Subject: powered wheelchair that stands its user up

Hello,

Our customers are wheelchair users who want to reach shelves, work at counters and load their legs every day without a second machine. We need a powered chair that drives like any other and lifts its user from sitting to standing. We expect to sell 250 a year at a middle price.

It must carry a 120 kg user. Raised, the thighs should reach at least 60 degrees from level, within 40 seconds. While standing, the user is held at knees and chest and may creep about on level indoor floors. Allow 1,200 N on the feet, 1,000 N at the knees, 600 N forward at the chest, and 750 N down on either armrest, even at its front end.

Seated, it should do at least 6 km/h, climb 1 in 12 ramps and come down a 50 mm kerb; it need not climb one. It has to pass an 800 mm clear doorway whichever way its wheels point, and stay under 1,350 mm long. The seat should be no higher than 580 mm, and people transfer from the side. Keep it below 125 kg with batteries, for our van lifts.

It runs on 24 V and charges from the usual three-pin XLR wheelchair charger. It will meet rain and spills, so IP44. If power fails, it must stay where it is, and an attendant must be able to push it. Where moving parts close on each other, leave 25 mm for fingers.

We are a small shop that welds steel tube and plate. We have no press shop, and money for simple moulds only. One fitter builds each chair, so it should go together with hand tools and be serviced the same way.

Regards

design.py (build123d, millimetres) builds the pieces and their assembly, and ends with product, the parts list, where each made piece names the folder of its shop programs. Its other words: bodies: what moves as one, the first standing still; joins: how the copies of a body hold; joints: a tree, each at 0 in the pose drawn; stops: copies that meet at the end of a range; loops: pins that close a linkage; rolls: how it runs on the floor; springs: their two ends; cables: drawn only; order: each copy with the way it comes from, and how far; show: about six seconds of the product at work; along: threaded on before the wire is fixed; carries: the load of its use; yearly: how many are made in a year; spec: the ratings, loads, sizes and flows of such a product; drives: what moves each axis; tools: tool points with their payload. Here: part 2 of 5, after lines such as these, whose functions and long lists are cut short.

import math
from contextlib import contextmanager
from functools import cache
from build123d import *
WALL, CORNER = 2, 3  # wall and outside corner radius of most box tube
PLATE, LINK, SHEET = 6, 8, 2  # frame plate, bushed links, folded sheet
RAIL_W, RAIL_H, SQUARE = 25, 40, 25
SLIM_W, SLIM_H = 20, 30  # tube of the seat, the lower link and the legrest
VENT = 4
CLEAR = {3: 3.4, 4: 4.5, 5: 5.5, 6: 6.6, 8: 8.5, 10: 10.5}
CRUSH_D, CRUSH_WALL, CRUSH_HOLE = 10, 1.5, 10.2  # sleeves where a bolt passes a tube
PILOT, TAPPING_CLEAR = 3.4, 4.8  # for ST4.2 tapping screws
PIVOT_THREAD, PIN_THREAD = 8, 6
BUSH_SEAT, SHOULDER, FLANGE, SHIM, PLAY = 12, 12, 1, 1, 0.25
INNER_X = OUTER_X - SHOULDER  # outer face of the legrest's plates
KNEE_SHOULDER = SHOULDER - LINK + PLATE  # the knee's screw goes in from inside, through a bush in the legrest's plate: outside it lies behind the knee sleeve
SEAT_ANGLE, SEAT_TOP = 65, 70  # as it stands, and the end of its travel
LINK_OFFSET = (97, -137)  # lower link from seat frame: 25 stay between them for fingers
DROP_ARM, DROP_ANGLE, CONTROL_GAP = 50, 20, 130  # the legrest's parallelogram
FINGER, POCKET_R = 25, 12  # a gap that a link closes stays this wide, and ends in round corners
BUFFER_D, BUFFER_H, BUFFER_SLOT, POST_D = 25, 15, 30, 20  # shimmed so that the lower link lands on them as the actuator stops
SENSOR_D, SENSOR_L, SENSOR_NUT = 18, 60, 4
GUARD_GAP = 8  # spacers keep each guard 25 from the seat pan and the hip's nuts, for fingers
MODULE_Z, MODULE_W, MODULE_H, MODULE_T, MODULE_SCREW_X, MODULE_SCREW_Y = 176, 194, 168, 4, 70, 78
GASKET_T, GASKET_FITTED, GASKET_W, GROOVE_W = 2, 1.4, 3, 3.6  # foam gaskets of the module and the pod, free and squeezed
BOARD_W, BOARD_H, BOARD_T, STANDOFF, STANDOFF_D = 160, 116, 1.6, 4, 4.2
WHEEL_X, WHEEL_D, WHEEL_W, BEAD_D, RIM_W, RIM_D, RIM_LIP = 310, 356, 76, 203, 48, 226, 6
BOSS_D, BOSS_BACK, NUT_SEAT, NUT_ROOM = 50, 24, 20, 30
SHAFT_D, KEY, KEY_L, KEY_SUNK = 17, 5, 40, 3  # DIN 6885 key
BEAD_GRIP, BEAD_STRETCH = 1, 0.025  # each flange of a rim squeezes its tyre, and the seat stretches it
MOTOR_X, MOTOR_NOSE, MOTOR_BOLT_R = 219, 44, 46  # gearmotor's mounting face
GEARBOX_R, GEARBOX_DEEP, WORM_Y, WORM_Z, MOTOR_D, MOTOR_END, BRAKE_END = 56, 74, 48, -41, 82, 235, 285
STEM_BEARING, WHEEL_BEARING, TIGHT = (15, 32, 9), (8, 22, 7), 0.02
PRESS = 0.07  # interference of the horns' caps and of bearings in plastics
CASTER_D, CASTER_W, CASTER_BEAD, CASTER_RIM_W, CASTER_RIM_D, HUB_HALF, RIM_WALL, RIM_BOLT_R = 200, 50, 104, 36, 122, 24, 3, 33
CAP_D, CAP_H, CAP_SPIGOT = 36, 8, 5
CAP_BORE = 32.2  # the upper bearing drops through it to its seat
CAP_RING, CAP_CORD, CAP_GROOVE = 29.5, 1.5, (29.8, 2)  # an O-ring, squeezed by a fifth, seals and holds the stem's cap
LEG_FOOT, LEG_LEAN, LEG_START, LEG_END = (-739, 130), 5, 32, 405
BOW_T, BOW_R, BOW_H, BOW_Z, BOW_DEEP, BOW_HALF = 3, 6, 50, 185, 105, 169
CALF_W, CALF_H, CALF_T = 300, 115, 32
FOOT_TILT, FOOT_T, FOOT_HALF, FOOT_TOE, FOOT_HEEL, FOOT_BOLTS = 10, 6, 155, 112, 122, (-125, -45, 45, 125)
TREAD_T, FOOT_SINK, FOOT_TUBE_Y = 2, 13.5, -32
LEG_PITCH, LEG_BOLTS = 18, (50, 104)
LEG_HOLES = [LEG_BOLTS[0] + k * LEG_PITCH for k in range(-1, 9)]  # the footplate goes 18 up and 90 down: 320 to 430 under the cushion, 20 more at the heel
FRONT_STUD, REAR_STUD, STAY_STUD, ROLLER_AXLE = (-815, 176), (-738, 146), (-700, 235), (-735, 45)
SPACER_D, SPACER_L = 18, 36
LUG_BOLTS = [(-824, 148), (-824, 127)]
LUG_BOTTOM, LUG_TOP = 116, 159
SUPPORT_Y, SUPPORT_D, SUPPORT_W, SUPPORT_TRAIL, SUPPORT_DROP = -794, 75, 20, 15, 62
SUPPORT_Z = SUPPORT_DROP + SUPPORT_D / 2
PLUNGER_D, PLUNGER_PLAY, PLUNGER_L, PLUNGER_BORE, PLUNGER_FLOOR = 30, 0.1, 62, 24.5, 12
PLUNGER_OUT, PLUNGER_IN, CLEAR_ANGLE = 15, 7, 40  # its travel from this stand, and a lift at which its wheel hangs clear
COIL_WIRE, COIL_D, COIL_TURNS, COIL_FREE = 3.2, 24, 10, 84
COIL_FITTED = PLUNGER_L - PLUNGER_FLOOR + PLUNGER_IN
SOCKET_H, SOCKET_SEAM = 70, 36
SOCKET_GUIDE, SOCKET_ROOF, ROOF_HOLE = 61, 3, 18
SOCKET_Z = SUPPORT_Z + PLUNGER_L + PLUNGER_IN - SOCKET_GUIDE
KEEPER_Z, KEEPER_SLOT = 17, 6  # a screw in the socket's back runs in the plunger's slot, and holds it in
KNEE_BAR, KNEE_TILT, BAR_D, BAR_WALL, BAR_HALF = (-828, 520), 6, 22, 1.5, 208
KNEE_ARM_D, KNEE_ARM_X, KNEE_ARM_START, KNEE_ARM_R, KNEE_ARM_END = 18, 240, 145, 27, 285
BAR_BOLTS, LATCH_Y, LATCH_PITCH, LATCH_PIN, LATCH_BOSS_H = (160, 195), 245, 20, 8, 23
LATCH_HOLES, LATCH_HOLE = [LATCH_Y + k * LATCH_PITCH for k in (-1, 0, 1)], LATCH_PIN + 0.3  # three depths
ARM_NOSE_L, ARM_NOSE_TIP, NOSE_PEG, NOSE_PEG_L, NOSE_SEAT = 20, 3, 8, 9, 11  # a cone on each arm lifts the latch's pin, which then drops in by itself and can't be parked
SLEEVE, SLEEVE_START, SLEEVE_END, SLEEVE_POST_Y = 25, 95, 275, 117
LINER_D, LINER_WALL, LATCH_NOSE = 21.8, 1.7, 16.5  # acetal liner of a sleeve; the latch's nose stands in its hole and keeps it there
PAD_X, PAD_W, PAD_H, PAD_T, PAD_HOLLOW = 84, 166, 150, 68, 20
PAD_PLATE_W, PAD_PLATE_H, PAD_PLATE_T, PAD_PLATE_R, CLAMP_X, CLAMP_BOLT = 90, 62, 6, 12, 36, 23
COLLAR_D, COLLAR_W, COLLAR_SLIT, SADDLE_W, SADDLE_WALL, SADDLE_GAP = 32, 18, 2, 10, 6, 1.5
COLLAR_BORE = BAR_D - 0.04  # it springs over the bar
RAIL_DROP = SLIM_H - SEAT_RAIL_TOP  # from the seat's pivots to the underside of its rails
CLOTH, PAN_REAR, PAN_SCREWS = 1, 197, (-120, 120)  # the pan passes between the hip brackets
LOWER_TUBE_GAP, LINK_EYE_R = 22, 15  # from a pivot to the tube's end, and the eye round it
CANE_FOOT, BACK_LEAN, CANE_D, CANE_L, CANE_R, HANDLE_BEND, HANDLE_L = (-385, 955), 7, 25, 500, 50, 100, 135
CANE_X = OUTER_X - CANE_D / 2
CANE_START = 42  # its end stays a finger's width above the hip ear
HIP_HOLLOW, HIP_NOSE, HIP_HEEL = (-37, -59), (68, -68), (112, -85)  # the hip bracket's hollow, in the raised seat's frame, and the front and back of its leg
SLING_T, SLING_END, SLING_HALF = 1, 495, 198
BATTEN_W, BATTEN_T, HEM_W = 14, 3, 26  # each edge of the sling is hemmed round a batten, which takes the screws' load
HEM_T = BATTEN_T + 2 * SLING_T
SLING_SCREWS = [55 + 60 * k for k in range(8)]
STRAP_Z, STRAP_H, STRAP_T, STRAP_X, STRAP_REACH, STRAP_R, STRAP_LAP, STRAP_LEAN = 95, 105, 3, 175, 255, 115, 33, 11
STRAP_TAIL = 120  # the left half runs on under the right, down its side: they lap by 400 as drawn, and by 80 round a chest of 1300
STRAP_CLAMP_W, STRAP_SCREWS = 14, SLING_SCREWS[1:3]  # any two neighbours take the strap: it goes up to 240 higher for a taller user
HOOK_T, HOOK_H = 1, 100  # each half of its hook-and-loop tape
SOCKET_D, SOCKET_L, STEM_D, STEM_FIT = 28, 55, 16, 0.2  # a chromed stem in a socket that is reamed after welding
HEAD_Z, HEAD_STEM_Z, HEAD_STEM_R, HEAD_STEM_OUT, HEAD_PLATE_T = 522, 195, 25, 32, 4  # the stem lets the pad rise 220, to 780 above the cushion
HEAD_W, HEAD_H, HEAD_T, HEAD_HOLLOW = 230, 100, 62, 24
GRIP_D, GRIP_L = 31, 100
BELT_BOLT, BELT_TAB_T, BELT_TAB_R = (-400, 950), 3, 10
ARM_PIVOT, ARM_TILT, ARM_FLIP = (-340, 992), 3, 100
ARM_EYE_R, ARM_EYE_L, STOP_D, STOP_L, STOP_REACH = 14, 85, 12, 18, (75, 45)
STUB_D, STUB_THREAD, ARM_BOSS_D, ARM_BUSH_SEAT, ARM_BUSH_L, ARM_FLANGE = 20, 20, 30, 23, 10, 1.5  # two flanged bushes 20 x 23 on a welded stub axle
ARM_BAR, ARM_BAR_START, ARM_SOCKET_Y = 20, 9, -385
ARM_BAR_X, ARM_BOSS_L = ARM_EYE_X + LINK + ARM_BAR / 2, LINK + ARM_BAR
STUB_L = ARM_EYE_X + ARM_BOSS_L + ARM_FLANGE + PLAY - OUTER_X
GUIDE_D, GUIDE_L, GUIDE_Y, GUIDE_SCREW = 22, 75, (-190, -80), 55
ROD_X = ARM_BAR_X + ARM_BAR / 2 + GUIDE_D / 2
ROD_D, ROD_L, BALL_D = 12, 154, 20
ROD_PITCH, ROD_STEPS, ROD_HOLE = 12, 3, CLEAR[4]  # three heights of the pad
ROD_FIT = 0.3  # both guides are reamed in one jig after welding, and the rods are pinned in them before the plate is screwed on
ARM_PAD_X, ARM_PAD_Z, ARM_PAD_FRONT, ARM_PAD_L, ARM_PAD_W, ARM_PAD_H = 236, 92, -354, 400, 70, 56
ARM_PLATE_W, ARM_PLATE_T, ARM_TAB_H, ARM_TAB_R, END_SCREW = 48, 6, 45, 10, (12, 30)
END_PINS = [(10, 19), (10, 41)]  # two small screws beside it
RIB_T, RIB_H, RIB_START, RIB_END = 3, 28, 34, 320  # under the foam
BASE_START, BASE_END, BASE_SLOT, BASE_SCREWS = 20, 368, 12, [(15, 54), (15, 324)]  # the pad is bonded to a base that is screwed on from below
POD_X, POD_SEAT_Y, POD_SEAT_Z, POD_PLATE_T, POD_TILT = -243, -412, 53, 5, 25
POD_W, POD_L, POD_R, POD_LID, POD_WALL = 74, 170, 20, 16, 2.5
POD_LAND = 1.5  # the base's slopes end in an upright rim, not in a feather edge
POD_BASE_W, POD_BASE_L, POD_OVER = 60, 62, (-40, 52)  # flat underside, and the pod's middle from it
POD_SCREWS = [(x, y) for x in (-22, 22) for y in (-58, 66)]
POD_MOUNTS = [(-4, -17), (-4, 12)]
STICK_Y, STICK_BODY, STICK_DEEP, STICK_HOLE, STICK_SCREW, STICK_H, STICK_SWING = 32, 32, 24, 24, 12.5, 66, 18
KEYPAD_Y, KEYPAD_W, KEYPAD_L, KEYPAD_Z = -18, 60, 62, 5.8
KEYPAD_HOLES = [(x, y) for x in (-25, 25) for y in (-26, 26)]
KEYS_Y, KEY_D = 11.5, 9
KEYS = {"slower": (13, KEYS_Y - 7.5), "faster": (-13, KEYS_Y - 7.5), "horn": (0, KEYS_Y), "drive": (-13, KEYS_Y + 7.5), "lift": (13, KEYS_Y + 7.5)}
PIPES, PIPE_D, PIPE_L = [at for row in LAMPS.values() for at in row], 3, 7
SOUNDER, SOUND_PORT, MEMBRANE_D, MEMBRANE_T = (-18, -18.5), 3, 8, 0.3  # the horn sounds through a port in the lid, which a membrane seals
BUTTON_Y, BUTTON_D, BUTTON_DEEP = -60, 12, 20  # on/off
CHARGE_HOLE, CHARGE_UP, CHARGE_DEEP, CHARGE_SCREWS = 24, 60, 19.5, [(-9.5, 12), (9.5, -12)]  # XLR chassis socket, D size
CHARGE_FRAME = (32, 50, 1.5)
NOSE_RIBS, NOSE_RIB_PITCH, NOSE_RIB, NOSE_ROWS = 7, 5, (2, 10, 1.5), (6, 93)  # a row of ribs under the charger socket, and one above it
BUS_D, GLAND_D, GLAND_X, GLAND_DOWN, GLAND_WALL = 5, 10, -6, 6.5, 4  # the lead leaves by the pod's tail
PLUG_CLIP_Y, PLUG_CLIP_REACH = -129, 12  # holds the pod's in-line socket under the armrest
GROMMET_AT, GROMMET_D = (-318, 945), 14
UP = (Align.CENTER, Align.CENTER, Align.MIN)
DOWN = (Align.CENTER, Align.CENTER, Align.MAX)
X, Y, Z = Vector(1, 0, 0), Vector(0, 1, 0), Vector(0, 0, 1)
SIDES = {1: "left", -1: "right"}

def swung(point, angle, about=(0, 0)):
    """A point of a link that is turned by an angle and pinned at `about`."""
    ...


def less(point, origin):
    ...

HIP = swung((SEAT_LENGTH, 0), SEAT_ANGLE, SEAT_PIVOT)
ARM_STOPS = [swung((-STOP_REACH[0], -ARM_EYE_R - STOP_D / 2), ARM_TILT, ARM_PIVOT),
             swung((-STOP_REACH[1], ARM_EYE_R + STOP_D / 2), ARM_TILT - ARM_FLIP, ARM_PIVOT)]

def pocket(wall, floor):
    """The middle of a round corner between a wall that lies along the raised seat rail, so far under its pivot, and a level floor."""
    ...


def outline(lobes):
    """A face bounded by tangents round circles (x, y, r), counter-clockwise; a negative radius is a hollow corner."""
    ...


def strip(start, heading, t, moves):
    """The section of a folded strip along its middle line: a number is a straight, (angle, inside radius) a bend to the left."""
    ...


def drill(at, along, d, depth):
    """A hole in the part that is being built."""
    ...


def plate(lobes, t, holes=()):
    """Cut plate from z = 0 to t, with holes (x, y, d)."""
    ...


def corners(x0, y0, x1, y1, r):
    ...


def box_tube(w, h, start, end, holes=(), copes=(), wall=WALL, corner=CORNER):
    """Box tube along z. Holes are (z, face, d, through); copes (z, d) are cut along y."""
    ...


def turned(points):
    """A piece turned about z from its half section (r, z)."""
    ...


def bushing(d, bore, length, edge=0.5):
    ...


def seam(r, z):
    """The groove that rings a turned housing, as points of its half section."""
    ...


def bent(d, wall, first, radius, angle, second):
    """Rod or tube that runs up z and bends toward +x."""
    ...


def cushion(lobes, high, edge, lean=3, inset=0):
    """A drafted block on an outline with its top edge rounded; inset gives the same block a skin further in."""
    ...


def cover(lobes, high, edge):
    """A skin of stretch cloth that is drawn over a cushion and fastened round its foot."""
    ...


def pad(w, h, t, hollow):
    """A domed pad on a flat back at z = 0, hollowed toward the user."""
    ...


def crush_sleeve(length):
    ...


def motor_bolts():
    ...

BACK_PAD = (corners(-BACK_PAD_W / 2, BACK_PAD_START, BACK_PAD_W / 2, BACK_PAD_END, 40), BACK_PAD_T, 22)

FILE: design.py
def make_control_link():
    return plate([(0, 0, 14), (DROP_ARM, 0, 14)], LINK, [(0, 0, BUSH_SEAT), (DROP_ARM, 0, BUSH_SEAT)])


# Legrest

LEG_X = INNER_X - PLATE - SLIM_W / 2
CARRIER_X = LEG_X - SLIM_W / 2 - PLATE  # inner face of the footplate's hangers


def make_leg_tube():
    return box_tube(SLIM_W, SLIM_H, LEG_START, LEG_END, [(z, X, CRUSH_HOLE, True) for z in LEG_BOLTS])


def make_leg_sleeve():
    return crush_sleeve(SLIM_W)


def make_knee_plate():
    """Hangs on the knee pivot, its origin; its rear edge is hollowed to leave room for a finger."""
    lobes = [(0, 0, 14), (-44, 26, 8), (-70, 26, 8), (-72, -CONTROL_GAP - 12, 6), (0, -CONTROL_GAP, 14), (32, -91, -36)]
    return plate(lobes, PLATE, [(0, 0, BUSH_SEAT), (0, -CONTROL_GAP, PIVOT_THREAD)])


def up_the_leg(z, y=0):
    return swung((y, z), -LEG_LEAN)


def make_foot_cheek():
    at = lambda p: less(p, LEG_FOOT)
    lobes = [(*at(ROLLER_AXLE), 12), (*at(STAY_STUD), 13), (4, 122, 8), (-48, 100, -36), (*at(FRONT_STUD), 14), (-52, -18, -30)]
    holes = [(*at(p), CLEAR[8]) for p in (FRONT_STUD, REAR_STUD, STAY_STUD)] + [(*up_the_leg(z), CLEAR[6]) for z in LEG_BOLTS]
    return plate(lobes, PLATE, holes + [(*at(ROLLER_AXLE), PIN_THREAD)])


def make_foot_hanger():
    """Bolted inside a leg tube by any two of its holes; its toe carries the foot tube ahead of the roller."""
    toe = lambda y, z: swung((FOOT_TUBE_Y + y, z), -FOOT_TILT)
    lobes = [(*up_the_leg(LEG_HOLES[-1]), 11), (*up_the_leg(34, -34), -20), (*toe(-RAIL_H / 2, 0), 3), (*toe(-RAIL_H / 2, -RAIL_W), 3), (*toe(RAIL_H / 2, -RAIL_W), 3), (*up_the_leg(44), 14)]
    return plate(lobes, PLATE, [(*up_the_leg(z), CLEAR[6]) for z in LEG_HOLES])


def make_foot_tube():
    return box_tube(RAIL_H, RAIL_W, -CARRIER_X, CARRIER_X, [(x, Y, CRUSH_HOLE, True) for x in FOOT_BOLTS])


def make_calf_bow():
    t, r = BOW_T, BOW_R
    leg = BOW_DEEP - SLIM_H / 2 - t - r
    with BuildPart() as part:
        extrude(strip((t / 2 - BOW_HALF, SLIM_H / 2), 90, t, [leg, (-90, r), 2 * (BOW_HALF - t - r), (-90, r), leg]), BOW_H / 2, both=True)
    return part.part


def make_calf_pad():
    return cushion(corners(-CALF_W / 2, -CALF_H / 2, CALF_W / 2, CALF_H / 2, 26), CALF_T, 18)


def foot_lobes(inset=0):
    """The left half of the footplate: toe lobe, side and heel."""
    return [(x, y, r - inset) for x, y, r in ((48, 30 - FOOT_TOE + 6, 30), (FOOT_HALF - 45, 45 - FOOT_TOE, 45), (FOOT_HALF - 30, 45, 30), (90, FOOT_HEEL - 30, 30))]


def make_footplate():
    left = foot_lobes()
    lobes = left + [(-x, y, r) for x, y, r in reversed(left)] + [(0, 32 - FOOT_TOE, -12)]
    with BuildPart() as part:
        extrude(outline(lobes), FOOT_T, dir=Z)
        with Locations(*[(x, FOOT_TUBE_Y, FOOT_T) for x in FOOT_BOLTS]):
            CounterSinkHole(CLEAR[6] / 2, FOOT_SINK / 2, FOOT_T, 90)
    return part.part


def make_foot_mat():
    return plate(foot_lobes(6) + [(14, FOOT_HEEL - 16, 10), (14, 62 - FOOT_TOE, 10)], TREAD_T)


def make_long_spacer():
    return bushing(SPACER_D, CLEAR[8], SPACER_L)


def make_short_spacer():
    return bushing(SPACER_D, CLEAR[8], SPACER_L - PLATE)


def make_support_bracket():
    at = lambda p: less(p, FRONT_STUD)
    holes = [(*at(p), CLEAR[8]) for p in (FRONT_STUD, REAR_STUD)] + [(*at(p), 6) for p in LUG_BOLTS]
    return plate([(0, 0, 16), (*at(LUG_BOLTS[1]), 11), (*at(REAR_STUD), 14)], LINK, holes)


def make_support_stay():
    length = math.dist(REAR_STUD, STAY_STUD)
    return plate([(0, 0, 11), (length, 0, 11)], PLATE, [(0, 0, CLEAR[8]), (length, 0, CLEAR[8])])


def make_support_lug():
    at = lambda p: less(p, (SUPPORT_Y, LUG_BOTTOM))
    return plate(corners(at(LUG_BOLTS[0])[0] - 10, 0, 12, LUG_TOP - LUG_BOTTOM, 6), PLATE, [(*at(p), CLEAR[6]) for p in LUG_BOLTS])


def make_support_socket():
    """The plunger's guide is bored to size after welding; the spring bears on its roof, under the cap."""
    r, guide, seat, hole, floor = CAP_D / 2, PLUNGER_D / 2, CAP_BORE / 2, ROOF_HOLE / 2, SOCKET_GUIDE + SOCKET_ROOF
    with BuildPart() as part:
        add(turned([(guide + 0.5, 0), (r - 0.5, 0), (r, 0.5), *seam(r, SOCKET_SEAM), (r, SOCKET_H - 0.5), (r - 0.5, SOCKET_H), (seat + 0.5, SOCKET_H), (seat, SOCKET_H - 0.5),
                    (seat, floor), (hole, floor), (hole, SOCKET_GUIDE), (guide, SOCKET_GUIDE), (guide, 0.5)]))
        drill((0, r, KEEPER_Z), -Y, 5, r)
    return part.part


KEEPER_RUN = [SOCKET_Z + KEEPER_Z - SUPPORT_Z + move for move in (-PLUNGER_IN - 1, PLUNGER_OUT - (KEEPER_SLOT - 5) / 2)]  # the slot's two centres


def make_support_plunger():
    r, bore = (PLUNGER_D - PLUNGER_PLAY) / 2, PLUNGER_BORE / 2
    with BuildPart() as part:
        add(turned([(5.5, 0), (r - 0.5, 0), (r, 0.5), (r, PLUNGER_L - 0.5), (r - 0.5, PLUNGER_L), (bore + 0.5, PLUNGER_L), (bore, PLUNGER_L - 0.5),
                    (bore, PLUNGER_FLOOR), (5, PLUNGER_FLOOR), (5, 0.5)]))
        with BuildSketch(Plane.XZ):
            with Locations((0, sum(KEEPER_RUN) / 2)):
                SlotCenterToCenter(KEEPER_RUN[1] - KEEPER_RUN[0], KEEPER_SLOT, rotation=90)
        extrude(amount=-r, mode=Mode.SUBTRACT)
    return part.part


def make_support_spring():
    return ring(COIL_D - 2 * COIL_WIRE, COIL_D, COIL_FITTED)


# Knee support

def make_sleeve_post():
    return box_tube(SLIM_H, SLIM_W, INNER_X, KNEE_ARM_X - SLEEVE / 2, [(INNER_X + 20, -Y, VENT, False)])


def make_knee_sleeve():
    return box_tube(SLEEVE, SLEEVE, SLEEVE_START, SLEEVE_END, [(LATCH_Y, Y, LATCH_NOSE, False)], wall=BAR_WALL)


def make_sleeve_liner():
    with BuildPart() as part:
        with BuildSketch(Plane.XY.offset(SLEEVE_START)):
            Circle(LINER_D / 2)
            Circle(LINER_D / 2 - LINER_WALL, mode=Mode.SUBTRACT)
        extrude(amount=SLEEVE_END - SLEEVE_START)
        drill((0, 0, LATCH_Y), Y, LATCH_NOSE, LINER_D)
    return part.part


LATCH_BOSS = (BAR_D, 16, LATCH_BOSS_H)


def make_latch_boss():
    return bushing(*LATCH_BOSS)


def make_knee_bar():
    with BuildPart() as part:
        with BuildSketch():
            Circle(BAR_D / 2)
            Circle(BAR_D / 2 - BAR_WALL, mode=Mode.SUBTRACT)
        extrude(amount=BAR_HALF, both=True)
        for z in BAR_BOLTS:
            for s in SIDES:
                drill((0, BAR_D / 2, s * z), -Y, CLEAR[6], BAR_D)
    return part.part


KNEE_ARM_PATH = (KNEE_ARM_D, 0, KNEE_ARM_X - KNEE_ARM_START - KNEE_ARM_R, KNEE_ARM_R, 90, KNEE_ARM_END - KNEE_ARM_R)


def make_knee_arm():
    with BuildPart() as part:
        add(bent(*KNEE_ARM_PATH))
        for z in BAR_BOLTS:
            drill((0, KNEE_ARM_D / 2, z - KNEE_ARM_START), -Y, CLEAR[6], KNEE_ARM_D)
        for y in LATCH_HOLES:
            drill((y, KNEE_ARM_D / 2, KNEE_ARM_X - KNEE_ARM_START), -Y, LATCH_HOLE, KNEE_ARM_D)
        seat, r = Plane((KNEE_ARM_END, 0, KNEE_ARM_X - KNEE_ARM_START), z_dir=-X), NOSE_PEG / 2
        add(seat * turned([(0, 0), (r, 0), (r, NOSE_SEAT), (0, NOSE_SEAT + 0.6 * r)]), mode=Mode.SUBTRACT)
    return part.part


def make_arm_nose():
    r, peg = KNEE_ARM_D / 2, (NOSE_PEG + PRESS) / 2
    return turned([(0, -NOSE_PEG_L), (peg - 0.5, -NOSE_PEG_L), (peg, 0.5 - NOSE_PEG_L), (peg, 0), (r, 0), (r, 1), (ARM_NOSE_TIP / 2, ARM_NOSE_L), (0, ARM_NOSE_L)])


def make_knee_collar():
    with BuildPart() as part:
        add(bushing(COLLAR_D, COLLAR_BORE, COLLAR_W, 1))
        with Locations((COLLAR_D / 2, 0, 0)):
            Box(COLLAR_D, COLLAR_SLIT, COLLAR_W, align=UP, mode=Mode.SUBTRACT)
    return part.part


SADDLE_EAR = -13  # the screws' seat, from the bar's axis


def make_knee_saddle():
    """Draws a collar against the pad's plate, which lies toward +y."""
    r, foot, half = COLLAR_D / 2, COLLAR_D / 2 - SADDLE_GAP, CLAMP_BOLT + 6
    with BuildPart() as part:
        with BuildSketch() as face:
            Circle(r + SADDLE_WALL)
            with Locations((0, SADDLE_EAR)):
                Rectangle(2 * half, foot - SADDLE_EAR, align=(Align.CENTER, Align.MIN))
            with Locations((0, foot)):
                Rectangle(2 * half, r, align=(Align.CENTER, Align.MIN), mode=Mode.SUBTRACT)
            with Locations((0, r)):
                SlotCenterToCenter(2 * r, 2 * r, rotation=90, mode=Mode.SUBTRACT)
            fillet(face.vertices().group_by(Axis.Y)[0].filter_by(lambda v: abs(v.X) < CLAMP_BOLT), 3)
        extrude(amount=SADDLE_W)
        for s in SIDES:
            drill((s * CLAMP_BOLT, foot, SADDLE_W / 2), -Y, CLEAR[4], foot - SADDLE_EAR)
    return part.part


def pad_plate_plan(out=0):
    return corners(-PAD_PLATE_W / 2 - out, -PAD_PLATE_H / 2 - out, PAD_PLATE_W / 2 + out, PAD_PLATE_H / 2 + out, PAD_PLATE_R + out)


def make_pad_plate():
    return plate(pad_plate_plan(), PAD_PLATE_T, [(s * CLAMP_X, t * CLAMP_BOLT, 4) for s in SIDES for t in SIDES])


KNEE_PAD, HEAD_PAD = (PAD_W, PAD_H, PAD_T, PAD_HOLLOW), (HEAD_W, HEAD_H, HEAD_T, HEAD_HOLLOW)


def make_knee_pad():
    """Its plate lies flush in its back."""
    with BuildPart() as part:
        add(pad(*KNEE_PAD))
        extrude(outline(pad_plate_plan(0.4)), PAD_PLATE_T, dir=Z, taper=3, mode=Mode.SUBTRACT)
    return part.part


# Back, chest strap and headrest

def make_hip_bracket():
    """Turns on the hip pivot, its origin. It is hollowed for the cushion's corner, and its leg keeps a finger's width from the seat rail."""
    at, r = lambda p: less(p, HIP), POCKET_R
    lobes = [(0, 0, 20), (*swung(HIP_HOLLOW, SEAT_TOP), -r), (*HIP_NOSE, 10), (*pocket(RAIL_DROP + FINGER - r, -RAIL_DROP), -r), (*LINK_OFFSET, LINK_EYE_R),
             (*HIP_HEEL, 20), (*at(ARM_STOPS[1]), 15), (52, 105, 14)]
    holes = [(x, y, PIVOT_THREAD) for x, y in ((0, 0), LINK_OFFSET, at(BELT_BOLT))] + [(*at(p), STOP_D + 0.2) for p in ARM_STOPS]
    return plate(lobes, PLATE, holes + [(*at(ARM_PIVOT), STUB_D + 0.2), (*at(GROMMET_AT), GROMMET_D)])


def make_stop_pin():
    with BuildPart() as part:
        Cylinder(STOP_D / 2, STOP_L, align=UP)
    return part.part


STUB_CORE, STUB_DRILL = 6.75, STUB_THREAD + 5


def make_arm_stub():
    r, core = STUB_D / 2, STUB_CORE / 2
    return turned([(0, 0), (r, 0), (r, STUB_L - 0.5), (r - 0.5, STUB_L), (PIVOT_THREAD / 2, STUB_L), (PIVOT_THREAD / 2, STUB_L - STUB_THREAD), (core, STUB_L - STUB_THREAD),
                   (core, STUB_L - STUB_DRILL), (0, STUB_L - STUB_DRILL - 2)])


CANE_PATH = (CANE_D, WALL, CANE_L - CANE_START, CANE_R, HANDLE_BEND, HANDLE_L)


def make_cane():
    with BuildPart() as part:
        add(bent(*CANE_PATH))
        for z in SLING_SCREWS:
            drill((-CANE_D / 2, 0, z - CANE_START), X, PILOT, WALL + 1)
    return part.part


def make_back_cross_tube():
    return box_tube(ARM_BAR, ARM_BAR, 7 - CANE_X, CANE_X - 7, [(80, -Y, VENT, False)], [(s * CANE_X, CANE_D) for s in SIDES])


def make_back_sling():
    t = SLING_T
    fold = [(-90, t), BATTEN_T - 2 * t, (-90, t)]
    section = strip((SLING_HALF - HEM_W, -t / 2), 0, t, [HEM_W - 2 * t, *fold, 2 * SLING_HALF - 4 * t, *fold, HEM_W - 2 * t])
    with BuildPart() as part:
        extrude(section.moved(Pos(0, 0, CANE_START)), SLING_END - CANE_START, dir=Z)
        for s in SIDES:
            for z in SLING_SCREWS:
                drill((s * CANE_X, 0, z), -Y, TAPPING_CLEAR, HEM_T)
    return part.part


def make_sling_batten():
    return plate(corners(-BATTEN_W / 2, CANE_START + 2, BATTEN_W / 2, SLING_END - 2, 5), BATTEN_T, [(0, z, TAPPING_CLEAR) for z in SLING_SCREWS])


def make_back_foam():
    return cushion(*BACK_PAD, inset=CLOTH)


def make_back_cover():
    return cover(*BACK_PAD)


STRAP_TURN = 90 - STRAP_LEAN


def strap_run(over):
    """The length of a strap's leaning side, and half of its straight front, if it lies so far over the left half."""
    dx, dy = math.sin(math.radians(STRAP_LEAN)), math.cos(math.radians(STRAP_LEAN))
    bows = STRAP_R + 2 * STRAP_T  # both bends' radii, on the middle line
    flank = (STRAP_REACH + over - STRAP_T - bows * (1 - dx)) / dy
    return flank, STRAP_X + 1.5 * STRAP_T - bows * dy - flank * dx


STRAP_OVER = STRAP_T + 2 * HOOK_T
STRAP_FRONT, TAIL_FRONT = strap_run(0)[1], strap_run(STRAP_OVER)[1]


def strap_moves(side):
    """One half of the chest strap: its foot, its leaning side, the front and its free end. The right half laps the left, with the tape between them."""
    t, flank = STRAP_T, strap_run(STRAP_OVER * (side < 0))[0]
    moves = [SLING_HALF - STRAP_X - 1.5 * t, (STRAP_TURN * side, t), flank, (-STRAP_TURN * side, STRAP_R), STRAP_FRONT + TAIL_FRONT]
    return moves + ([(-STRAP_TURN, STRAP_R - STRAP_OVER), STRAP_TAIL] if side > 0 else [(STRAP_LAP, STRAP_R + STRAP_OVER)])


def strap_tape(over):
    """Covers the whole lap, so far over the left half."""
    r, middle = STRAP_R + STRAP_T + over, (0, -STRAP_REACH - over - HOOK_T / 2)
    with BuildPart() as part:
        with BuildSketch(Plane.XY.offset((STRAP_H - HOOK_H) / 2)):
            add(strip(middle, 0, HOOK_T, [STRAP_FRONT, (STRAP_LAP - 1, r)]))
            add(strip(middle, 180, HOOK_T, [TAIL_FRONT, (-STRAP_TURN, r - STRAP_OVER), STRAP_TAIL - 2]))
        extrude(amount=HOOK_H, dir=Z)
    return part.part


def make_loop_tape():
    return strap_tape(0)


def make_hook_tape():
    return strap_tape(HOOK_T)

def chest_strap(side):
    with BuildPart() as part:
        extrude(strip((side * SLING_HALF, -STRAP_T / 2), 90 + 90 * side, STRAP_T, strap_moves(side)), STRAP_H, dir=Z)
        for z in STRAP_SCREWS:
            drill((side * CANE_X, 0, z - STRAP_Z), -Y, TAPPING_CLEAR, STRAP_T)
    return part.part


def make_left_strap():
    return chest_strap(1)


def make_right_strap():
    return chest_strap(-1)


def make_strap_clamp():
    return plate(corners(-STRAP_CLAMP_W / 2, STRAP_Z, STRAP_CLAMP_W / 2, STRAP_Z + STRAP_H, 5), SHEET, [(0, z, TAPPING_CLEAR) for z in STRAP_SCREWS])


SOCKET_SCREW = SOCKET_L - 15


def make_stem_socket():
    with BuildPart() as part:
        add(bushing(SOCKET_D, STEM_D + STEM_FIT, SOCKET_L))
        drill((SOCKET_D / 2, 0, SOCKET_SCREW), -X, 6, SOCKET_D / 2)
    return part.part


HEAD_STEM_PATH = (STEM_D, 0, HEAD_Z - HEAD_STEM_Z - HEAD_STEM_R, HEAD_STEM_R, 90, HEAD_STEM_OUT)


def make_headrest_stem():
    return bent(*HEAD_STEM_PATH)


def make_headrest_plate():
    return plate(corners(-60, -26, 60, 26, 18), HEAD_PLATE_T)


def make_headrest_pad():
    return pad(*HEAD_PAD)


# Armrests

def make_arm_boss():
    return bushing(ARM_BOSS_D, ARM_BUSH_SEAT, ARM_BOSS_L)


def make_arm_eye():
    """Coped to the boss, whose axis is its origin; its edges meet the stop pins."""
    with BuildPart() as part:
        add(plate([(-ARM_BAR_START, -ARM_EYE_R, 0), (-ARM_BAR_START, ARM_EYE_R, 0), (-ARM_EYE_L, 0, ARM_EYE_R)], LINK))
        drill((0, 0, 0), Z, ARM_BOSS_D, LINK)
    return part.part


def make_arm_bar():
    return box_tube(ARM_BAR, ARM_BAR, ARM_SOCKET_Y + 7, -ARM_BAR_START, [(PLUG_CLIP_Y, -Y, PILOT, False), (0, X, ARM_BOSS_D, True)], copes=[(ARM_SOCKET_Y, SOCKET_D)])


def make_arm_web():
    foot = ARM_BAR / 2
    return plate([(GUIDE_Y[0] - 15, foot, 0), (GUIDE_Y[1] + 30, foot, 0), (GUIDE_Y[1] + 20, 68, 10), (GUIDE_Y[0] - 5, 68, 10)], SHEET,
                 [(sum(GUIDE_Y) / 2 + s * 12, 36, 6) for s in SIDES])


def make_guide_sleeve():
    """A thumb screw passes its near wall and the rod, and holds in its far wall."""
    with BuildPart() as part:
        add(bushing(GUIDE_D, ROD_D + ROD_FIT, GUIDE_L))
        drill((GUIDE_D / 2, 0, GUIDE_SCREW), -X, 4, GUIDE_D)
        drill((GUIDE_D / 2, 0, GUIDE_SCREW), -X, CLEAR[4], GUIDE_D / 2)
    return part.part


ROD_THREAD, ROD_DRILL = 14, 19
ROD_HOLES = [ROD_L - ARM_PAD_Z - ARM_BAR / 2 + GUIDE_SCREW - k * ROD_PITCH for k in range(ROD_STEPS)]


def make_guide_rod():
    r, top = ROD_D / 2, ROD_L
    end = [(0, ROD_DRILL + 1.5), (2.5, ROD_DRILL), (2.5, ROD_THREAD), (3, ROD_THREAD), (3, 0), (r - 0.5, 0), (r, 0.5)]
    with BuildPart() as part:
        add(turned(end + [(x, top - z) for x, z in reversed(end)]))
        for z in ROD_HOLES:
            drill((r, 0, z), -X, ROD_HOLE, ROD_D)
    return part.part


ROD_SEATS = [(ROD_X - ARM_PAD_X, y - ARM_PAD_FRONT) for y in GUIDE_Y]


def arm_plate(side):
    """Carries the pad on the two rods; its front end, at y = 0, is folded up for the end cap."""
    t = ARM_PLATE_T
    section = strip((t / 2, ARM_TAB_H), -90, t, [ARM_TAB_H - ARM_TAB_R - t, (90, ARM_TAB_R), ARM_PAD_L - 30 - ARM_TAB_R - t])
    with BuildPart() as part:
        extrude(Plane.YZ * section, ARM_PLATE_W / 2, both=True)
        for x, y in ROD_SEATS:
            drill((side * x, y, 0), Z, CLEAR[6], t)
        for x, y in BASE_SCREWS:
            drill((side * x, y, 0), Z, TAPPING_CLEAR, t)
        drill((-side * END_SCREW[0], 0, END_SCREW[1]), Y, 5, t)
        for x, z in END_PINS:
            drill((-side * x, 0, z), Y, 3, t)
    return part.part


def make_left_arm_plate():
    return arm_plate(1)


def make_right_arm_plate():
    return arm_plate(-1)


def make_arm_rib():
    return plate([(RIB_START, 0, 0), (RIB_END, 0, 0), (RIB_END - 50, RIB_H - 10, 10), (RIB_START + 98, RIB_H - 10, 10), (RIB_START, 5, 0)], RIB_T)


def make_pad_base():
    """Clears the rib and the rods' screws; it is turned over for the right arm."""
    with BuildPart() as part:
        add(plate(corners(-ARM_PLATE_W / 2, BASE_START, ARM_PLATE_W / 2, BASE_END, 4), SHEET, [(x, y, PILOT) for x, y in BASE_SCREWS]))
        with BuildSketch():
            with Locations((0, (RIB_START + RIB_END) / 2)):
                SlotCenterToCenter(RIB_END - RIB_START, BASE_SLOT, rotation=90)
            for x, y in ROD_SEATS:
                with Locations((x / 2, y)):
                    SlotCenterToCenter(x, BASE_SLOT)
        extrude(amount=SHEET, mode=Mode.SUBTRACT)
    return part.part


ARM_PAD_WAIST = 22


def rib_slot():
    return extrude(Plane.XZ.offset(2 - RIB_START) * outline([(-4, ARM_PLATE_T - 1, 0), (4, ARM_PLATE_T - 1, 0), (2, ARM_PLATE_T + RIB_H + 1, 0), (-2, ARM_PLATE_T + RIB_H + 1, 0)]),
                   RIB_END - RIB_START + 4, dir=Y, mode=Mode.PRIVATE)


def make_arm_pad():
    half, under = ARM_PAD_W / 2, ARM_PLATE_T + SHEET
    with BuildPart() as part:
        extrude(Plane.XZ * outline([(half - 15, 14, 14), (half - 14, ARM_PAD_WAIST, 14), (half - 21, ARM_PAD_H - 20, 20), (21 - half, ARM_PAD_H - 20, 20), (14 - half, ARM_PAD_WAIST, 14), (15 - half, 14, 14)]), ARM_PAD_L, dir=Y)
        side = outline([(0, -1, 0), (ARM_PAD_L - 14, 11, 12), (ARM_PAD_L - 32, ARM_PAD_H - 29, 30), (0, ARM_PAD_H + 1, 0)])
        extrude(Plane.YZ * side, half + 1, both=True, mode=Mode.INTERSECT)
        recess = outline([(-1, -1, 0), (ARM_PAD_L - 29, -1, 0), (ARM_PAD_L - 29, under, 0), (18, under, 0), (14, 12, 0), (12, ARM_TAB_H + 1, 0), (-1, ARM_TAB_H + 1, 0)])
        extrude(Plane.YZ * recess, ARM_PLATE_W / 2 + 0.5, both=True, mode=Mode.SUBTRACT)
        add(rib_slot(), mode=Mode.SUBTRACT)
        with BuildSketch(Plane.XY.offset(under)):
            for x, y in ROD_SEATS + BASE_SCREWS:
                with Locations((0, y)):
                    SlotCenterToCenter(2 * x, 14)
        extrude(amount=6, taper=10, mode=Mode.SUBTRACT)  # room for the screws
    return part.part


def make_arm_cap():
    return plate(corners(1 - ARM_PAD_W / 2, 1, ARM_PAD_W / 2 - 1, ARM_PAD_H - 1, 17), SHEET, [(*END_SCREW, CLEAR[5])] + [(x, z, CLEAR[3]) for x, z in END_PINS])


# Joystick pod

POD_POST_L = 50


def make_pod_post():
    with BuildPart() as part:
        Cylinder(STEM_D / 2, POD_POST_L, align=UP)
    return part.part


def make_pod_plate():
    """Its origin lies under the middle of the pod's flat underside."""
    post = (-ARM_BAR_X - POD_X, ARM_SOCKET_Y - POD_SEAT_Y)
    return plate([(*POD_MOUNTS[0], 9), (*post, 14), (*POD_MOUNTS[1], 9)], POD_PLATE_T, [(x, y, CLEAR[4]) for x, y in POD_MOUNTS])


POD_FROM_SEAT = Pos(0, *POD_OVER) * Rot(-POD_TILT, 0, 0)
POD_SEAT = POD_FROM_SEAT.inverse()  # the flat underside, in the pod's frame


def pod_hull(inset):
    top = outline(corners(inset - POD_W / 2, 2 * inset - POD_L / 2, POD_W / 2 - inset, POD_L / 2 - inset, POD_R - inset))
    bottom = outline(corners(inset - POD_BASE_W / 2, inset / 2 - POD_BASE_L / 2, POD_BASE_W / 2 - inset, POD_BASE_L / 2 - inset, 12 - inset))
    return Solid.make_loft([face.outer_wire() for face in (top, top.moved(Pos(0, 0, -POD_LAND)), bottom.moved(POD_SEAT * Pos(0, 0, inset)))], ruled=True)


def nose_seat(along):
    """A place on the slope under the nose, so far up from its foot; z points out."""
    foot = (POD_SEAT * Pos(0, -POD_BASE_L / 2, 0)).position
    up = (Vector(0, -POD_L / 2, -POD_LAND) - foot).normalized()
    return Plane(foot + up * along, x_dir=X, z_dir=up.cross(X) * -1)


def gland_seat():
    """The gland's place on the tail; z points out."""
    rim = Vector(GLAND_X, POD_L / 2, -POD_LAND)
    down = ((POD_SEAT * Pos(GLAND_X, POD_BASE_L / 2, 0)).position - rim).normalized()
    return Plane(rim + down * GLAND_DOWN, x_dir=X, z_dir=X.cross(down))


CHARGE_SEAT = nose_seat(CHARGE_UP).offset(CHARGE_FRAME[2])
CHARGE_PILOT = 9


def make_pod_base():
    with BuildPart() as part:
        add(pod_hull(0))
        add(pod_hull(POD_WALL), mode=Mode.SUBTRACT)
        with Locations(*POD_SCREWS):
            Cylinder(5, 60, align=DOWN)
        with Locations(POD_SEAT), Locations(*[(x, y, 1) for x, y in POD_MOUNTS]):
            Cylinder(5, 8, align=UP)
        with Locations(CHARGE_SEAT), Locations(*CHARGE_SCREWS):
            Cylinder(3.5, CHARGE_PILOT + 1.5, align=DOWN)
        with Locations(gland_seat()):
            Cylinder(8, GLAND_WALL, align=DOWN)
        add(pod_hull(0), mode=Mode.INTERSECT)
        with BuildSketch(CHARGE_SEAT):
            RectangleRounded(*CHARGE_FRAME[:2], 4)
        extrude(amount=-CHARGE_FRAME[2] - 1)
        with Locations(*map(nose_seat, NOSE_ROWS)), GridLocations(NOSE_RIB_PITCH, 0, NOSE_RIBS, 1):
            Box(NOSE_RIB[0], NOSE_RIB[1], 2 * NOSE_RIB[2])
        for x, y in POD_SCREWS:
            drill((x, y, 0), -Z, 3.2, 4)
            drill((x, y, -4), -Z, 6.4, 60)
        with Locations(POD_SEAT), Locations(*POD_MOUNTS):
            Cylinder(2.5, 7.5, align=UP, mode=Mode.SUBTRACT)  # for heat-set inserts
        with Locations(gland_seat()):
            Cylinder(GLAND_D / 2 + 0.15, 2 * GLAND_WALL, mode=Mode.SUBTRACT)
        with Locations(CHARGE_SEAT):
            Cylinder(CHARGE_HOLE / 2, CHARGE_DEEP, align=DOWN, mode=Mode.SUBTRACT)
            with Locations(*CHARGE_SCREWS):
                Cylinder(1.15, CHARGE_PILOT, align=DOWN, mode=Mode.SUBTRACT)
    return part.part


def pod_plan(inset=0):
    return corners(inset - POD_W / 2, inset - POD_L / 2, POD_W / 2 - inset, POD_L / 2 - inset, POD_R - inset)


def make_pod_gasket():
    with BuildPart() as part:
        extrude(outline(pod_plan()), GASKET_T, dir=Z)
        extrude(outline(pod_plan(GASKET_W)), GASKET_T, dir=Z, mode=Mode.SUBTRACT)
    return part.part


def stick_screws():
    return [(s * STICK_SCREW, STICK_Y + s * STICK_SCREW) for s in SIDES]


def make_pod_lid():
    """Its bosses stand on the base, and leave its rim the height of the squeezed gasket above it."""
    plan, under = pod_plan(), POD_LID - POD_WALL
    with BuildPart() as part:
        add(cushion(plan, POD_LID, 9, 4))
        add(cushion(plan, POD_LID, 9, 4, POD_WALL), mode=Mode.SUBTRACT)
        split(bisect_by=Plane.XY.offset(GASKET_FITTED))
        with Locations(*POD_SCREWS):
            Cylinder(4, under + 0.5, align=UP)
        with Locations(*[(x, KEYPAD_Y + y, KEYPAD_Z + BOARD_T) for x, y in KEYPAD_HOLES]):
            Cylinder(3, under + 0.5 - KEYPAD_Z - BOARD_T, align=UP)
        for x, y in POD_SCREWS:
            drill((x, y, 0), Z, 2.3, 11)
        for x, y in KEYPAD_HOLES:
            drill((x, KEYPAD_Y + y, KEYPAD_Z), Z, 1.7, POD_LID - KEYPAD_Z - 1.5)
        drill((0, STICK_Y, under), Z, STICK_HOLE, POD_WALL)
        drill((0, BUTTON_Y, under), Z, BUTTON_D + 0.2, POD_WALL)
        for x, y in stick_screws():
            drill((x, y, under), Z, CLEAR[3], POD_WALL)
        for places, d in ((KEYS.values(), KEY_D + 0.8), (PIPES, PIPE_D + 0.1), ([SOUNDER], SOUND_PORT)):
            for x, y in places:
                drill((x, KEYPAD_Y + y, under - 1), Z, d, POD_WALL + 1)
    return part.part


KEY_MAT_T, KEY_H, KEY_GAP = 0.9, 5, 0.2
KEY_MAT_FEET = [(x, KEYS_Y + y) for x in (-18, 18) for y in (-13.5, 13.5)]


def make_key_mat():
    with BuildPart() as part:
        with BuildSketch():
            with Locations((0, KEYS_Y)):
                RectangleRounded(42, 33, 3)
        extrude(amount=KEY_MAT_T)
        with Locations(*KEYS.values()):
            Cone(KEY_D / 2, KEY_D / 2 - 0.2, POD_WALL + 2.5, align=UP)
        fillet(part.edges().group_by(Axis.Z)[-1], 1)
        with Locations(*KEY_MAT_FEET):
            Cone(1.3, 1.6, KEY_H + KEY_GAP, align=DOWN)  # feet on the board
    return part.part


def make_keypad_board():
    return plate(corners(-KEYPAD_W / 2, -KEYPAD_L / 2, KEYPAD_W / 2, KEYPAD_L / 2, 3), BOARD_T, [(x, y, 2.4) for x, y in KEYPAD_HOLES])


# Standard parts

HEAD = {4: (7, 3), 5: (8.5, 4), 6: (10, 5), 8: (13, 6)}  # ISO 4762: head, key
BUTTON = {3: (5.7, 1.65, 2), 4: (7.6, 2.2, 2.5), 5: (9.5, 2.75, 3), 6: (10.5, 3.3, 4), 8: (14, 4.4, 5)}  # ISO 7380: head, height, key
NUT = {4: (7, 3.2, 5), 5: (8, 4.7, 6.2), 6: (10, 5.2, 7), 8: (13, 6.8, 9.2), 12: (18, 10.8, 14.4)}  # ISO 10511: across flats, hexagon, overall
PAN = {2.2: (4.2, 1.8), 2.9: (5.5, 2.4), 4.2: (8, 3.4)}  # tapping screws: head, height


def keyed(points, top, key, deep):
    """A turned screw with a hexagon socket in its head."""
    with BuildPart() as part:
        add(turned(points))
        with BuildSketch(Plane.XY.offset(top)):
            RegularPolygon(key / 2, 6, major_radius=False)
        extrude(amount=-deep, mode=Mode.SUBTRACT)
    return part.part


def shank(d, length):
    return [(0, -length), (0.4 * d, -length), (d / 2, 0.1 * d - length), (d / 2, 0)]


def cap_screw(d, length):
    r = HEAD[d][0] / 2
    return keyed(shank(d, length) + [(r, 0), (r, 0.9 * d), (r - 0.1 * d, d), (0, d)], d, HEAD[d][1], 0.55 * d)


def button_screw(d, length):
    head, high, key = BUTTON[d]
    return keyed(shank(d, length) + [(head / 2, 0), (head / 2, 0.15 * high), (0.43 * head, 0.5 * high), (0.22 * head, high), (0, high)], high, key, 0.55 * high)


def sunk_screw(d, length):
    return keyed(shank(d, length)[:3] + [(d / 2, -0.62 * d), (1.12 * d, 0), (0, 0)], 0, BUTTON[d][2], 0.4 * d)


def tapping_screw(d, length):
    head, high = PAN[d]
    with BuildPart() as part:
        add(turned([(0, -length), (0.1 * d, -length), (d / 2, 0.8 * d - length), (d / 2, 0), (head / 2, 0), (head / 2, 0.55 * high), (0.32 * head, high), (0, high)]))
        with Locations((0, 0, high)), PolarLocations(0, 2, angular_range=180):
            Box(0.5 * head, 0.11 * head, 0.5 * high, align=DOWN, mode=Mode.SUBTRACT)
    return part.part


def shoulder_screw(d, length, thread, stub, head, high, key):
    return keyed(shank(thread, stub) + [(d / 2 - 0.3, 0), (d / 2 - 0.01, 0.3), (d / 2 - 0.01, length), (head / 2, length), (head / 2, length + high - 0.6), (head / 2 - 0.6, length + high), (0, length + high)], length + high, key, 0.6 * high)


def nut(d, flats, high, crown=0, dome=False):
    with BuildPart() as part:
        with BuildSketch():
            RegularPolygon(flats / 2, 6, major_radius=False)
        extrude(amount=high)
        if dome:
            r = 0.475 * flats
            Cylinder(r, 2 * d - r, align=UP)
            with Locations((0, 0, 2 * d - r)):
                Sphere(r, arc_size1=0, align=UP)
        elif crown:
            with Locations((0, 0, high)):
                Cone(0.47 * flats, 0.4 * flats, crown - high, align=UP)
        drill((0, 0, 0), Z, d, 1.2 * d if dome else 2 * d)
    return part.part


def ring(bore, outside, high):
    return turned([(bore / 2, 0), (outside / 2, 0), (outside / 2, high), (bore / 2, high)])


def bearing_ring(size, inner):
    bore, outside, wide = size
    split = bore + 0.32 * (outside - bore)
    return ring(bore, split, wide) if inner else ring(split + 0.1, outside, wide)


def tube_plug(w, h):
    with BuildPart() as part:
        with BuildSketch():
            RectangleRounded(w, h, CORNER)
        extrude(amount=3)
        chamfer(part.edges().group_by(Axis.Z)[-1], 1)
        with BuildSketch():
            RectangleRounded(w - 2 * WALL + 0.08, h - 2 * WALL + 0.08, 2)
            RectangleRounded(w - 4 * WALL, h - 4 * WALL, 1, mode=Mode.SUBTRACT)
        extrude(amount=-12)
    return part.part


def make_pivot_screw():
    return shoulder_screw(10, SHOULDER, 8, 13, 16, 7, 5)


def make_knee_screw():
    return shoulder_screw(10, KNEE_SHOULDER, 8, 13, 16, 7, 5)


def make_actuator_pin():
    return shoulder_screw(10, ACTUATOR_ROD, 8, 13, 16, 7, 5)


def make_spring_pin():
    return shoulder_screw(8, 12, 6, 11, 13, 5.5, 4)


def make_roller_pin():
    return shoulder_screw(8, 20, 6, 11, 13, 5.5, 4)


def flanged_bush(d, seat, length, flange_d, flange):
    r, bore = seat / 2 + 0.015, d / 2 + 0.02
    return turned([(bore, -length), (r - 0.3, -length), (r, 0.6 - length), (r, 0), (flange_d / 2, 0), (flange_d / 2, flange), (bore, flange)])


def make_pivot_bush():
    return flanged_bush(10, BUSH_SEAT, LINK, 18, FLANGE)


def make_knee_bush():
    return flanged_bush(10, BUSH_SEAT, PLATE, 18, FLANGE)


def make_arm_bush():
    return flanged_bush(STUB_D, ARM_BUSH_SEAT, ARM_BUSH_L, ARM_BOSS_D, ARM_FLANGE)


def make_arm_washer():
    return ring(8.4, 24, 2)


def make_guard_spacer():
    return ring(5, 15, GUARD_GAP)


def make_thrust_washer():
    return ring(10.1, 16, SHIM)


def make_spring_shim():
    return ring(8.1, 14, 1)


def make_wheel_key():
    with BuildPart() as part:
        with BuildSketch():
            SlotOverall(KEY_L, KEY)
        extrude(amount=KEY)
    return part.part


def make_rail_plug():
    return tube_plug(RAIL_W, RAIL_H)


def make_slim_plug():
    return tube_plug(SLIM_W, SLIM_H)


def make_cable_plug():
    """Slit, so that it goes over a lead that has its plugs on."""
    with BuildPart() as part:
        add(make_slim_plug())
        drill((0, 0, 0), Z, BUS_D, 3)
        Box(0.5, SLIM_H, 30, align=(Align.CENTER, Align.MIN, Align.CENTER), mode=Mode.SUBTRACT)
    return part.part


def make_standoff():
    return ring(3, STANDOFF_D, MODULE_T + STANDOFF)


def make_cap_ring():
    with BuildPart() as part:
        Torus((CAP_RING + CAP_CORD) / 2, CAP_CORD / 2)
    return part.part


def make_stud():
    return turned([(0, 0), (2, 0), (2, 11.5), (1.55, 12), (0, 12)])


GLAND_L = 18


def make_cable_gland():
    r = GLAND_D / 2
    with BuildPart() as part:
        add(turned([(BUS_D / 2, -7), (r, -7), (r, 5), (6.5, 5), (6.5, 13), (4.5, GLAND_L), (BUS_D / 2, GLAND_L)]))
        with BuildSketch():
            RegularPolygon(6.5, 6, major_radius=False)
            Circle(BUS_D / 2, mode=Mode.SUBTRACT)
        extrude(amount=3)
    return part.part


def make_thumb_screw():
    return turned(shank(4, 25) + [(4, 0), (4, 6), (7.6, 6), (8, 6.4), (8, 9.1), (7.6, 9.5), (0, 9.5)])


def make_wing_screw():
    with BuildPart() as part:
        add(turned(shank(6, 10) + [(6.5, 0), (5.5, 8), (0, 8)]))
        for s in SIDES:
            extrude(Plane.XZ * outline([(s * 3, 4, 3), (s * 11, 11.5, 5.5)]), 1.6, both=True)
    return part.part


def make_ball_end():
    with BuildPart() as part:
        with Locations((0, 0, 8)):
            Sphere(BALL_D / 2)
        split(bisect_by=Plane.XY)
        Cylinder(3, 10, align=DOWN)
    return part.part


def make_hand_grip():
    r, bore = GRIP_D / 2, 0.97 * CANE_D / 2
    return turned([(bore, -GRIP_L), (r + 2, -GRIP_L), (r + 2, 4 - GRIP_L), (r - 0.5, 8 - GRIP_L), (r + 0.5, -GRIP_L / 2), (r, 0), (r - 4, 5), (0, 6), (0, 0), (bore, 0)])


def make_rubber_buffer():
    r = BUFFER_D / 2
    return turned(shank(6, 18) + [(r, 0), (r, BUFFER_H - 2), (r - 2, BUFFER_H), (0, BUFFER_H)])


def make_button_screw_m3x6():
    return button_screw(3, 6)


def make_button_screw_m3x8():
    return button_screw(3, 8)


def make_button_screw_m4x10():
    return button_screw(4, 10)


def make_button_screw_m5x12():
    return button_screw(5, 12)


def make_button_screw_m5x16():
    return button_screw(5, 16)


def make_button_screw_m5x6():
    return button_screw(5, 6)


def make_button_screw_m5x8():
    return button_screw(5, 8)


def make_button_screw_m6x16():
    return button_screw(6, 16)


def make_button_screw_m6x30():
    return button_screw(6, 30)


def make_button_screw_m6x35():
    return button_screw(6, 35)


def make_button_screw_m6x40():
    return button_screw(6, 40)


def make_button_screw_m8x10():
    return button_screw(8, 10)


def make_button_screw_m8x16():
    return button_screw(8, 16)


def make_button_screw_m8x50():
    return button_screw(8, 50)


def make_button_screw_m8x60():
    return button_screw(8, 60)


def make_button_screw_m8x80():
    return button_screw(8, 80)


def make_cap_screw_m4x35():
    return cap_screw(4, 35)


def make_cap_screw_m6x10():
    return cap_screw(6, 10)


def make_cap_screw_m6x16():
    return cap_screw(6, 16)


def make_cap_screw_m8x16():
    return cap_screw(8, 16)


def make_cap_screw_m8x25():
    return cap_screw(8, 25)


def make_dome_nut_m6():
    return nut(6, NUT[6][0], 4.8, dome=True)


def make_dome_nut_m8():
    return nut(8, NUT[8][0], 6.4, dome=True)


def make_gland_nut():
    return nut(GLAND_D, 13, 2.8)


def make_button_nut():
    return nut(BUTTON_D, 14, 2)


def make_insert():
    return turned([(2, -6), (2.52, -6), (2.52, 0), (2, 0)])


def make_lock_nut_m12():
    return nut(12, *NUT[12])


def make_lock_nut_m4():
    return nut(4, *NUT[4])


def make_lock_nut_m5():
    return nut(5, *NUT[5])


def make_lock_nut_m6():
    return nut(6, *NUT[6])


def make_lock_nut_m8():
    return nut(8, *NUT[8])


def make_nut_m6():
    return nut(6, *NUT[6][:2])


def make_nut_m8():
    return nut(8, *NUT[8][:2])


def make_thin_nut_m8():
    return nut(8, NUT[8][0], 4)


def make_reset_boot():
    """A seal moulded onto its own nut: it holds the breaker and covers its button."""
    with BuildPart() as part:
        add(nut(12, 18, 6))
        add(turned([(6.2, 5), (8, 5), (8, 15), (6, 18.5), (0, 18.5), (0, 17), (5, 17), (6.2, 14.5)]))
    return part.part


def make_sensor_nut():
    return nut(SENSOR_D, 24, SENSOR_NUT)


def make_stem_bearing_inner():
    return bearing_ring(STEM_BEARING, True)


def make_stem_bearing_outer():
    return bearing_ring(STEM_BEARING, False)


def make_sunk_screw_m6x40():
    return sunk_screw(6, 40)


def make_tapping_screw_2_2x6_5():
    return tapping_screw(2.2, 6.5)


def make_tapping_screw_2_9x9_5():
    return tapping_screw(2.9, 9.5)


def make_tapping_screw_2_9x13():
    return tapping_screw(2.9, 13)


def make_tapping_screw_4_2x13():
    return tapping_screw(4.2, 13)


def make_tapping_screw_4_2x19():
    return tapping_screw(4.2, 19)


def make_washer_m12():
    return ring(13, 24, 2.5)


def make_washer_m5():
    return ring(5.3, 10, 1)


def make_washer_m6():
    return ring(6.4, 12, 1.6)


def make_washer_m8():
    return ring(8.4, 16, 1.6)


def make_wheel_bearing_inner():
    return bearing_ring(WHEEL_BEARING, True)


def make_wheel_bearing_outer():
    return bearing_ring(WHEEL_BEARING, False)


def make_wide_washer():
    return ring(5.3, 15, 1.2)


# Bought units

def tyre(d, wide, bead, between, lip, grooves, notches):
    """A foam-filled tyre about z, with ribs round its crown and notched shoulders."""
    r, h, shoulder = d / 2, wide / 2, 0.4 * wide
    with BuildPart() as part:
        with BuildSketch(Plane.XZ):
            with Locations(((r + lip / 2 + 0.5) / 2, 0)):
                RectangleRounded(r - lip / 2 - 0.5, wide, min(shoulder, (r - lip / 2) / 2 - 1))
            with Locations(((1 - BEAD_STRETCH) * bead / 2, 0)):
                Rectangle((r - bead / 2) / 2, between + 2 * BEAD_GRIP, align=(Align.MIN, Align.CENTER))
            with Locations(*[(r, z) for z in grooves]):
                Rectangle(7, 2, mode=Mode.SUBTRACT)
        revolve(axis=Axis.Z)
        with PolarLocations(r, notches), Locations((0, 0, 0.66 * h), (0, 0, -0.66 * h)):
            Box(0.28 * wide, 3, 0.45 * h, mode=Mode.SUBTRACT)
    return part.part


def make_drive_tyre():
    return tyre(WHEEL_D, WHEEL_W, BEAD_D, RIM_W, RIM_D, (-13, -4.5, 4.5, 13), 60)


def make_caster_tyre():
    return tyre(CASTER_D, CASTER_W, CASTER_BEAD, CASTER_RIM_W, CASTER_RIM_D, (-7, 0, 7), 44)


NOSE_L, MOTOR_START = 45, 62


def gearbox(side):
    """Its mounting face lies on z = 0, the shaft points to +z and the motor forward."""
    with BuildPart() as part:
        extrude(outline([(0, 0, GEARBOX_R), (30, WORM_Y + 10, 22), (12 - MOTOR_START, WORM_Y + 20, 12), (12 - MOTOR_START, WORM_Y - 30, 12)]), -GEARBOX_DEEP, dir=Z)
        chamfer(part.edges().group_by(Axis.Z)[0], 5)
        with Locations(Plane((-MOTOR_START, WORM_Y, WORM_Z), z_dir=X)):
            Cylinder(MOTOR_D / 2, 10, align=UP)
        Cylinder(MOTOR_NOSE / 2, NOSE_L, align=UP)
        drill((0, 0, NOSE_L), -Z, 22.1, NOSE_L + 50)
        for x, y in motor_bolts():
            drill((x, y, 0), -Z, 8, 14)
        if side < 0:
            mirror(about=Plane.YZ, mode=Mode.REPLACE)
    return part.part


def make_left_gearbox():
    return gearbox(1)


def make_right_gearbox():
    return gearbox(-1)


GLANDS = [(22, 48, 7), (198, 44, 4.5)]  # motor and brake leads: along the can, height, radius


def make_drive_motor():
    """Motor can, brush caps and the brake's cover with its release lever, along z from the gearbox."""
    r, can, end = MOTOR_D / 2, MOTOR_END - MOTOR_START, BRAKE_END - MOTOR_START
    with BuildPart() as part:
        add(turned([(0, 0), (r - 1, 0), (r - 1, can - 28), (r, can - 28), (r, can), (r - 3, can), (r - 3, end - 6), (r - 9, end), (0, end)]))
        with Locations(Plane((0, 0, can - 14), z_dir=Y)):
            Cylinder(9, MOTOR_D + 8)
        with Locations((0, -r - 8, can + 15)):
            Box(12, 30, 4)
        for z, high, gland in GLANDS:
            with Locations(Plane((0, 0, z), z_dir=Y)):
                Cylinder(gland, high, align=UP)
    return part.part


KEY_Z = (NUT_SEAT - BOSS_BACK) / 2


def make_drive_shaft():
    """In the wheel's frame."""
    back, r = MOTOR_X - WHEEL_X - 49.9, SHAFT_D / 2 - 0.01
    with BuildPart() as part:
        add(turned([(0, back), (11, back), (11, -BOSS_BACK), (r, -BOSS_BACK), (r, NUT_SEAT - 1.5), (r - 0.8, NUT_SEAT - 0.5), (6, NUT_SEAT - 0.5), (6, NUT_SEAT + 17), (5, NUT_SEAT + 18), (0, NUT_SEAT + 18)]))
        with BuildSketch(Plane((SHAFT_D / 2 - KEY_SUNK, 0, KEY_Z), x_dir=Z, z_dir=X)):
            SlotOverall(KEY_L, KEY)
        extrude(amount=KEY, mode=Mode.SUBTRACT)
    return part.part


ACTUATOR_RET, ACTUATOR_EYE, ACTUATOR_ROD, ACTUATOR_TUBE, ACTUATOR_MOTOR, ACTUATOR_GEAR, ACTUATOR_CAN = 320, 28, 25, 38, 46, 45, 92
ACTUATOR_LOW, ACTUATOR_FORK, ACTUATOR_GLAND = ACTUATOR_EYE / 2 + 4, 24.7, (-82, 0, 40)
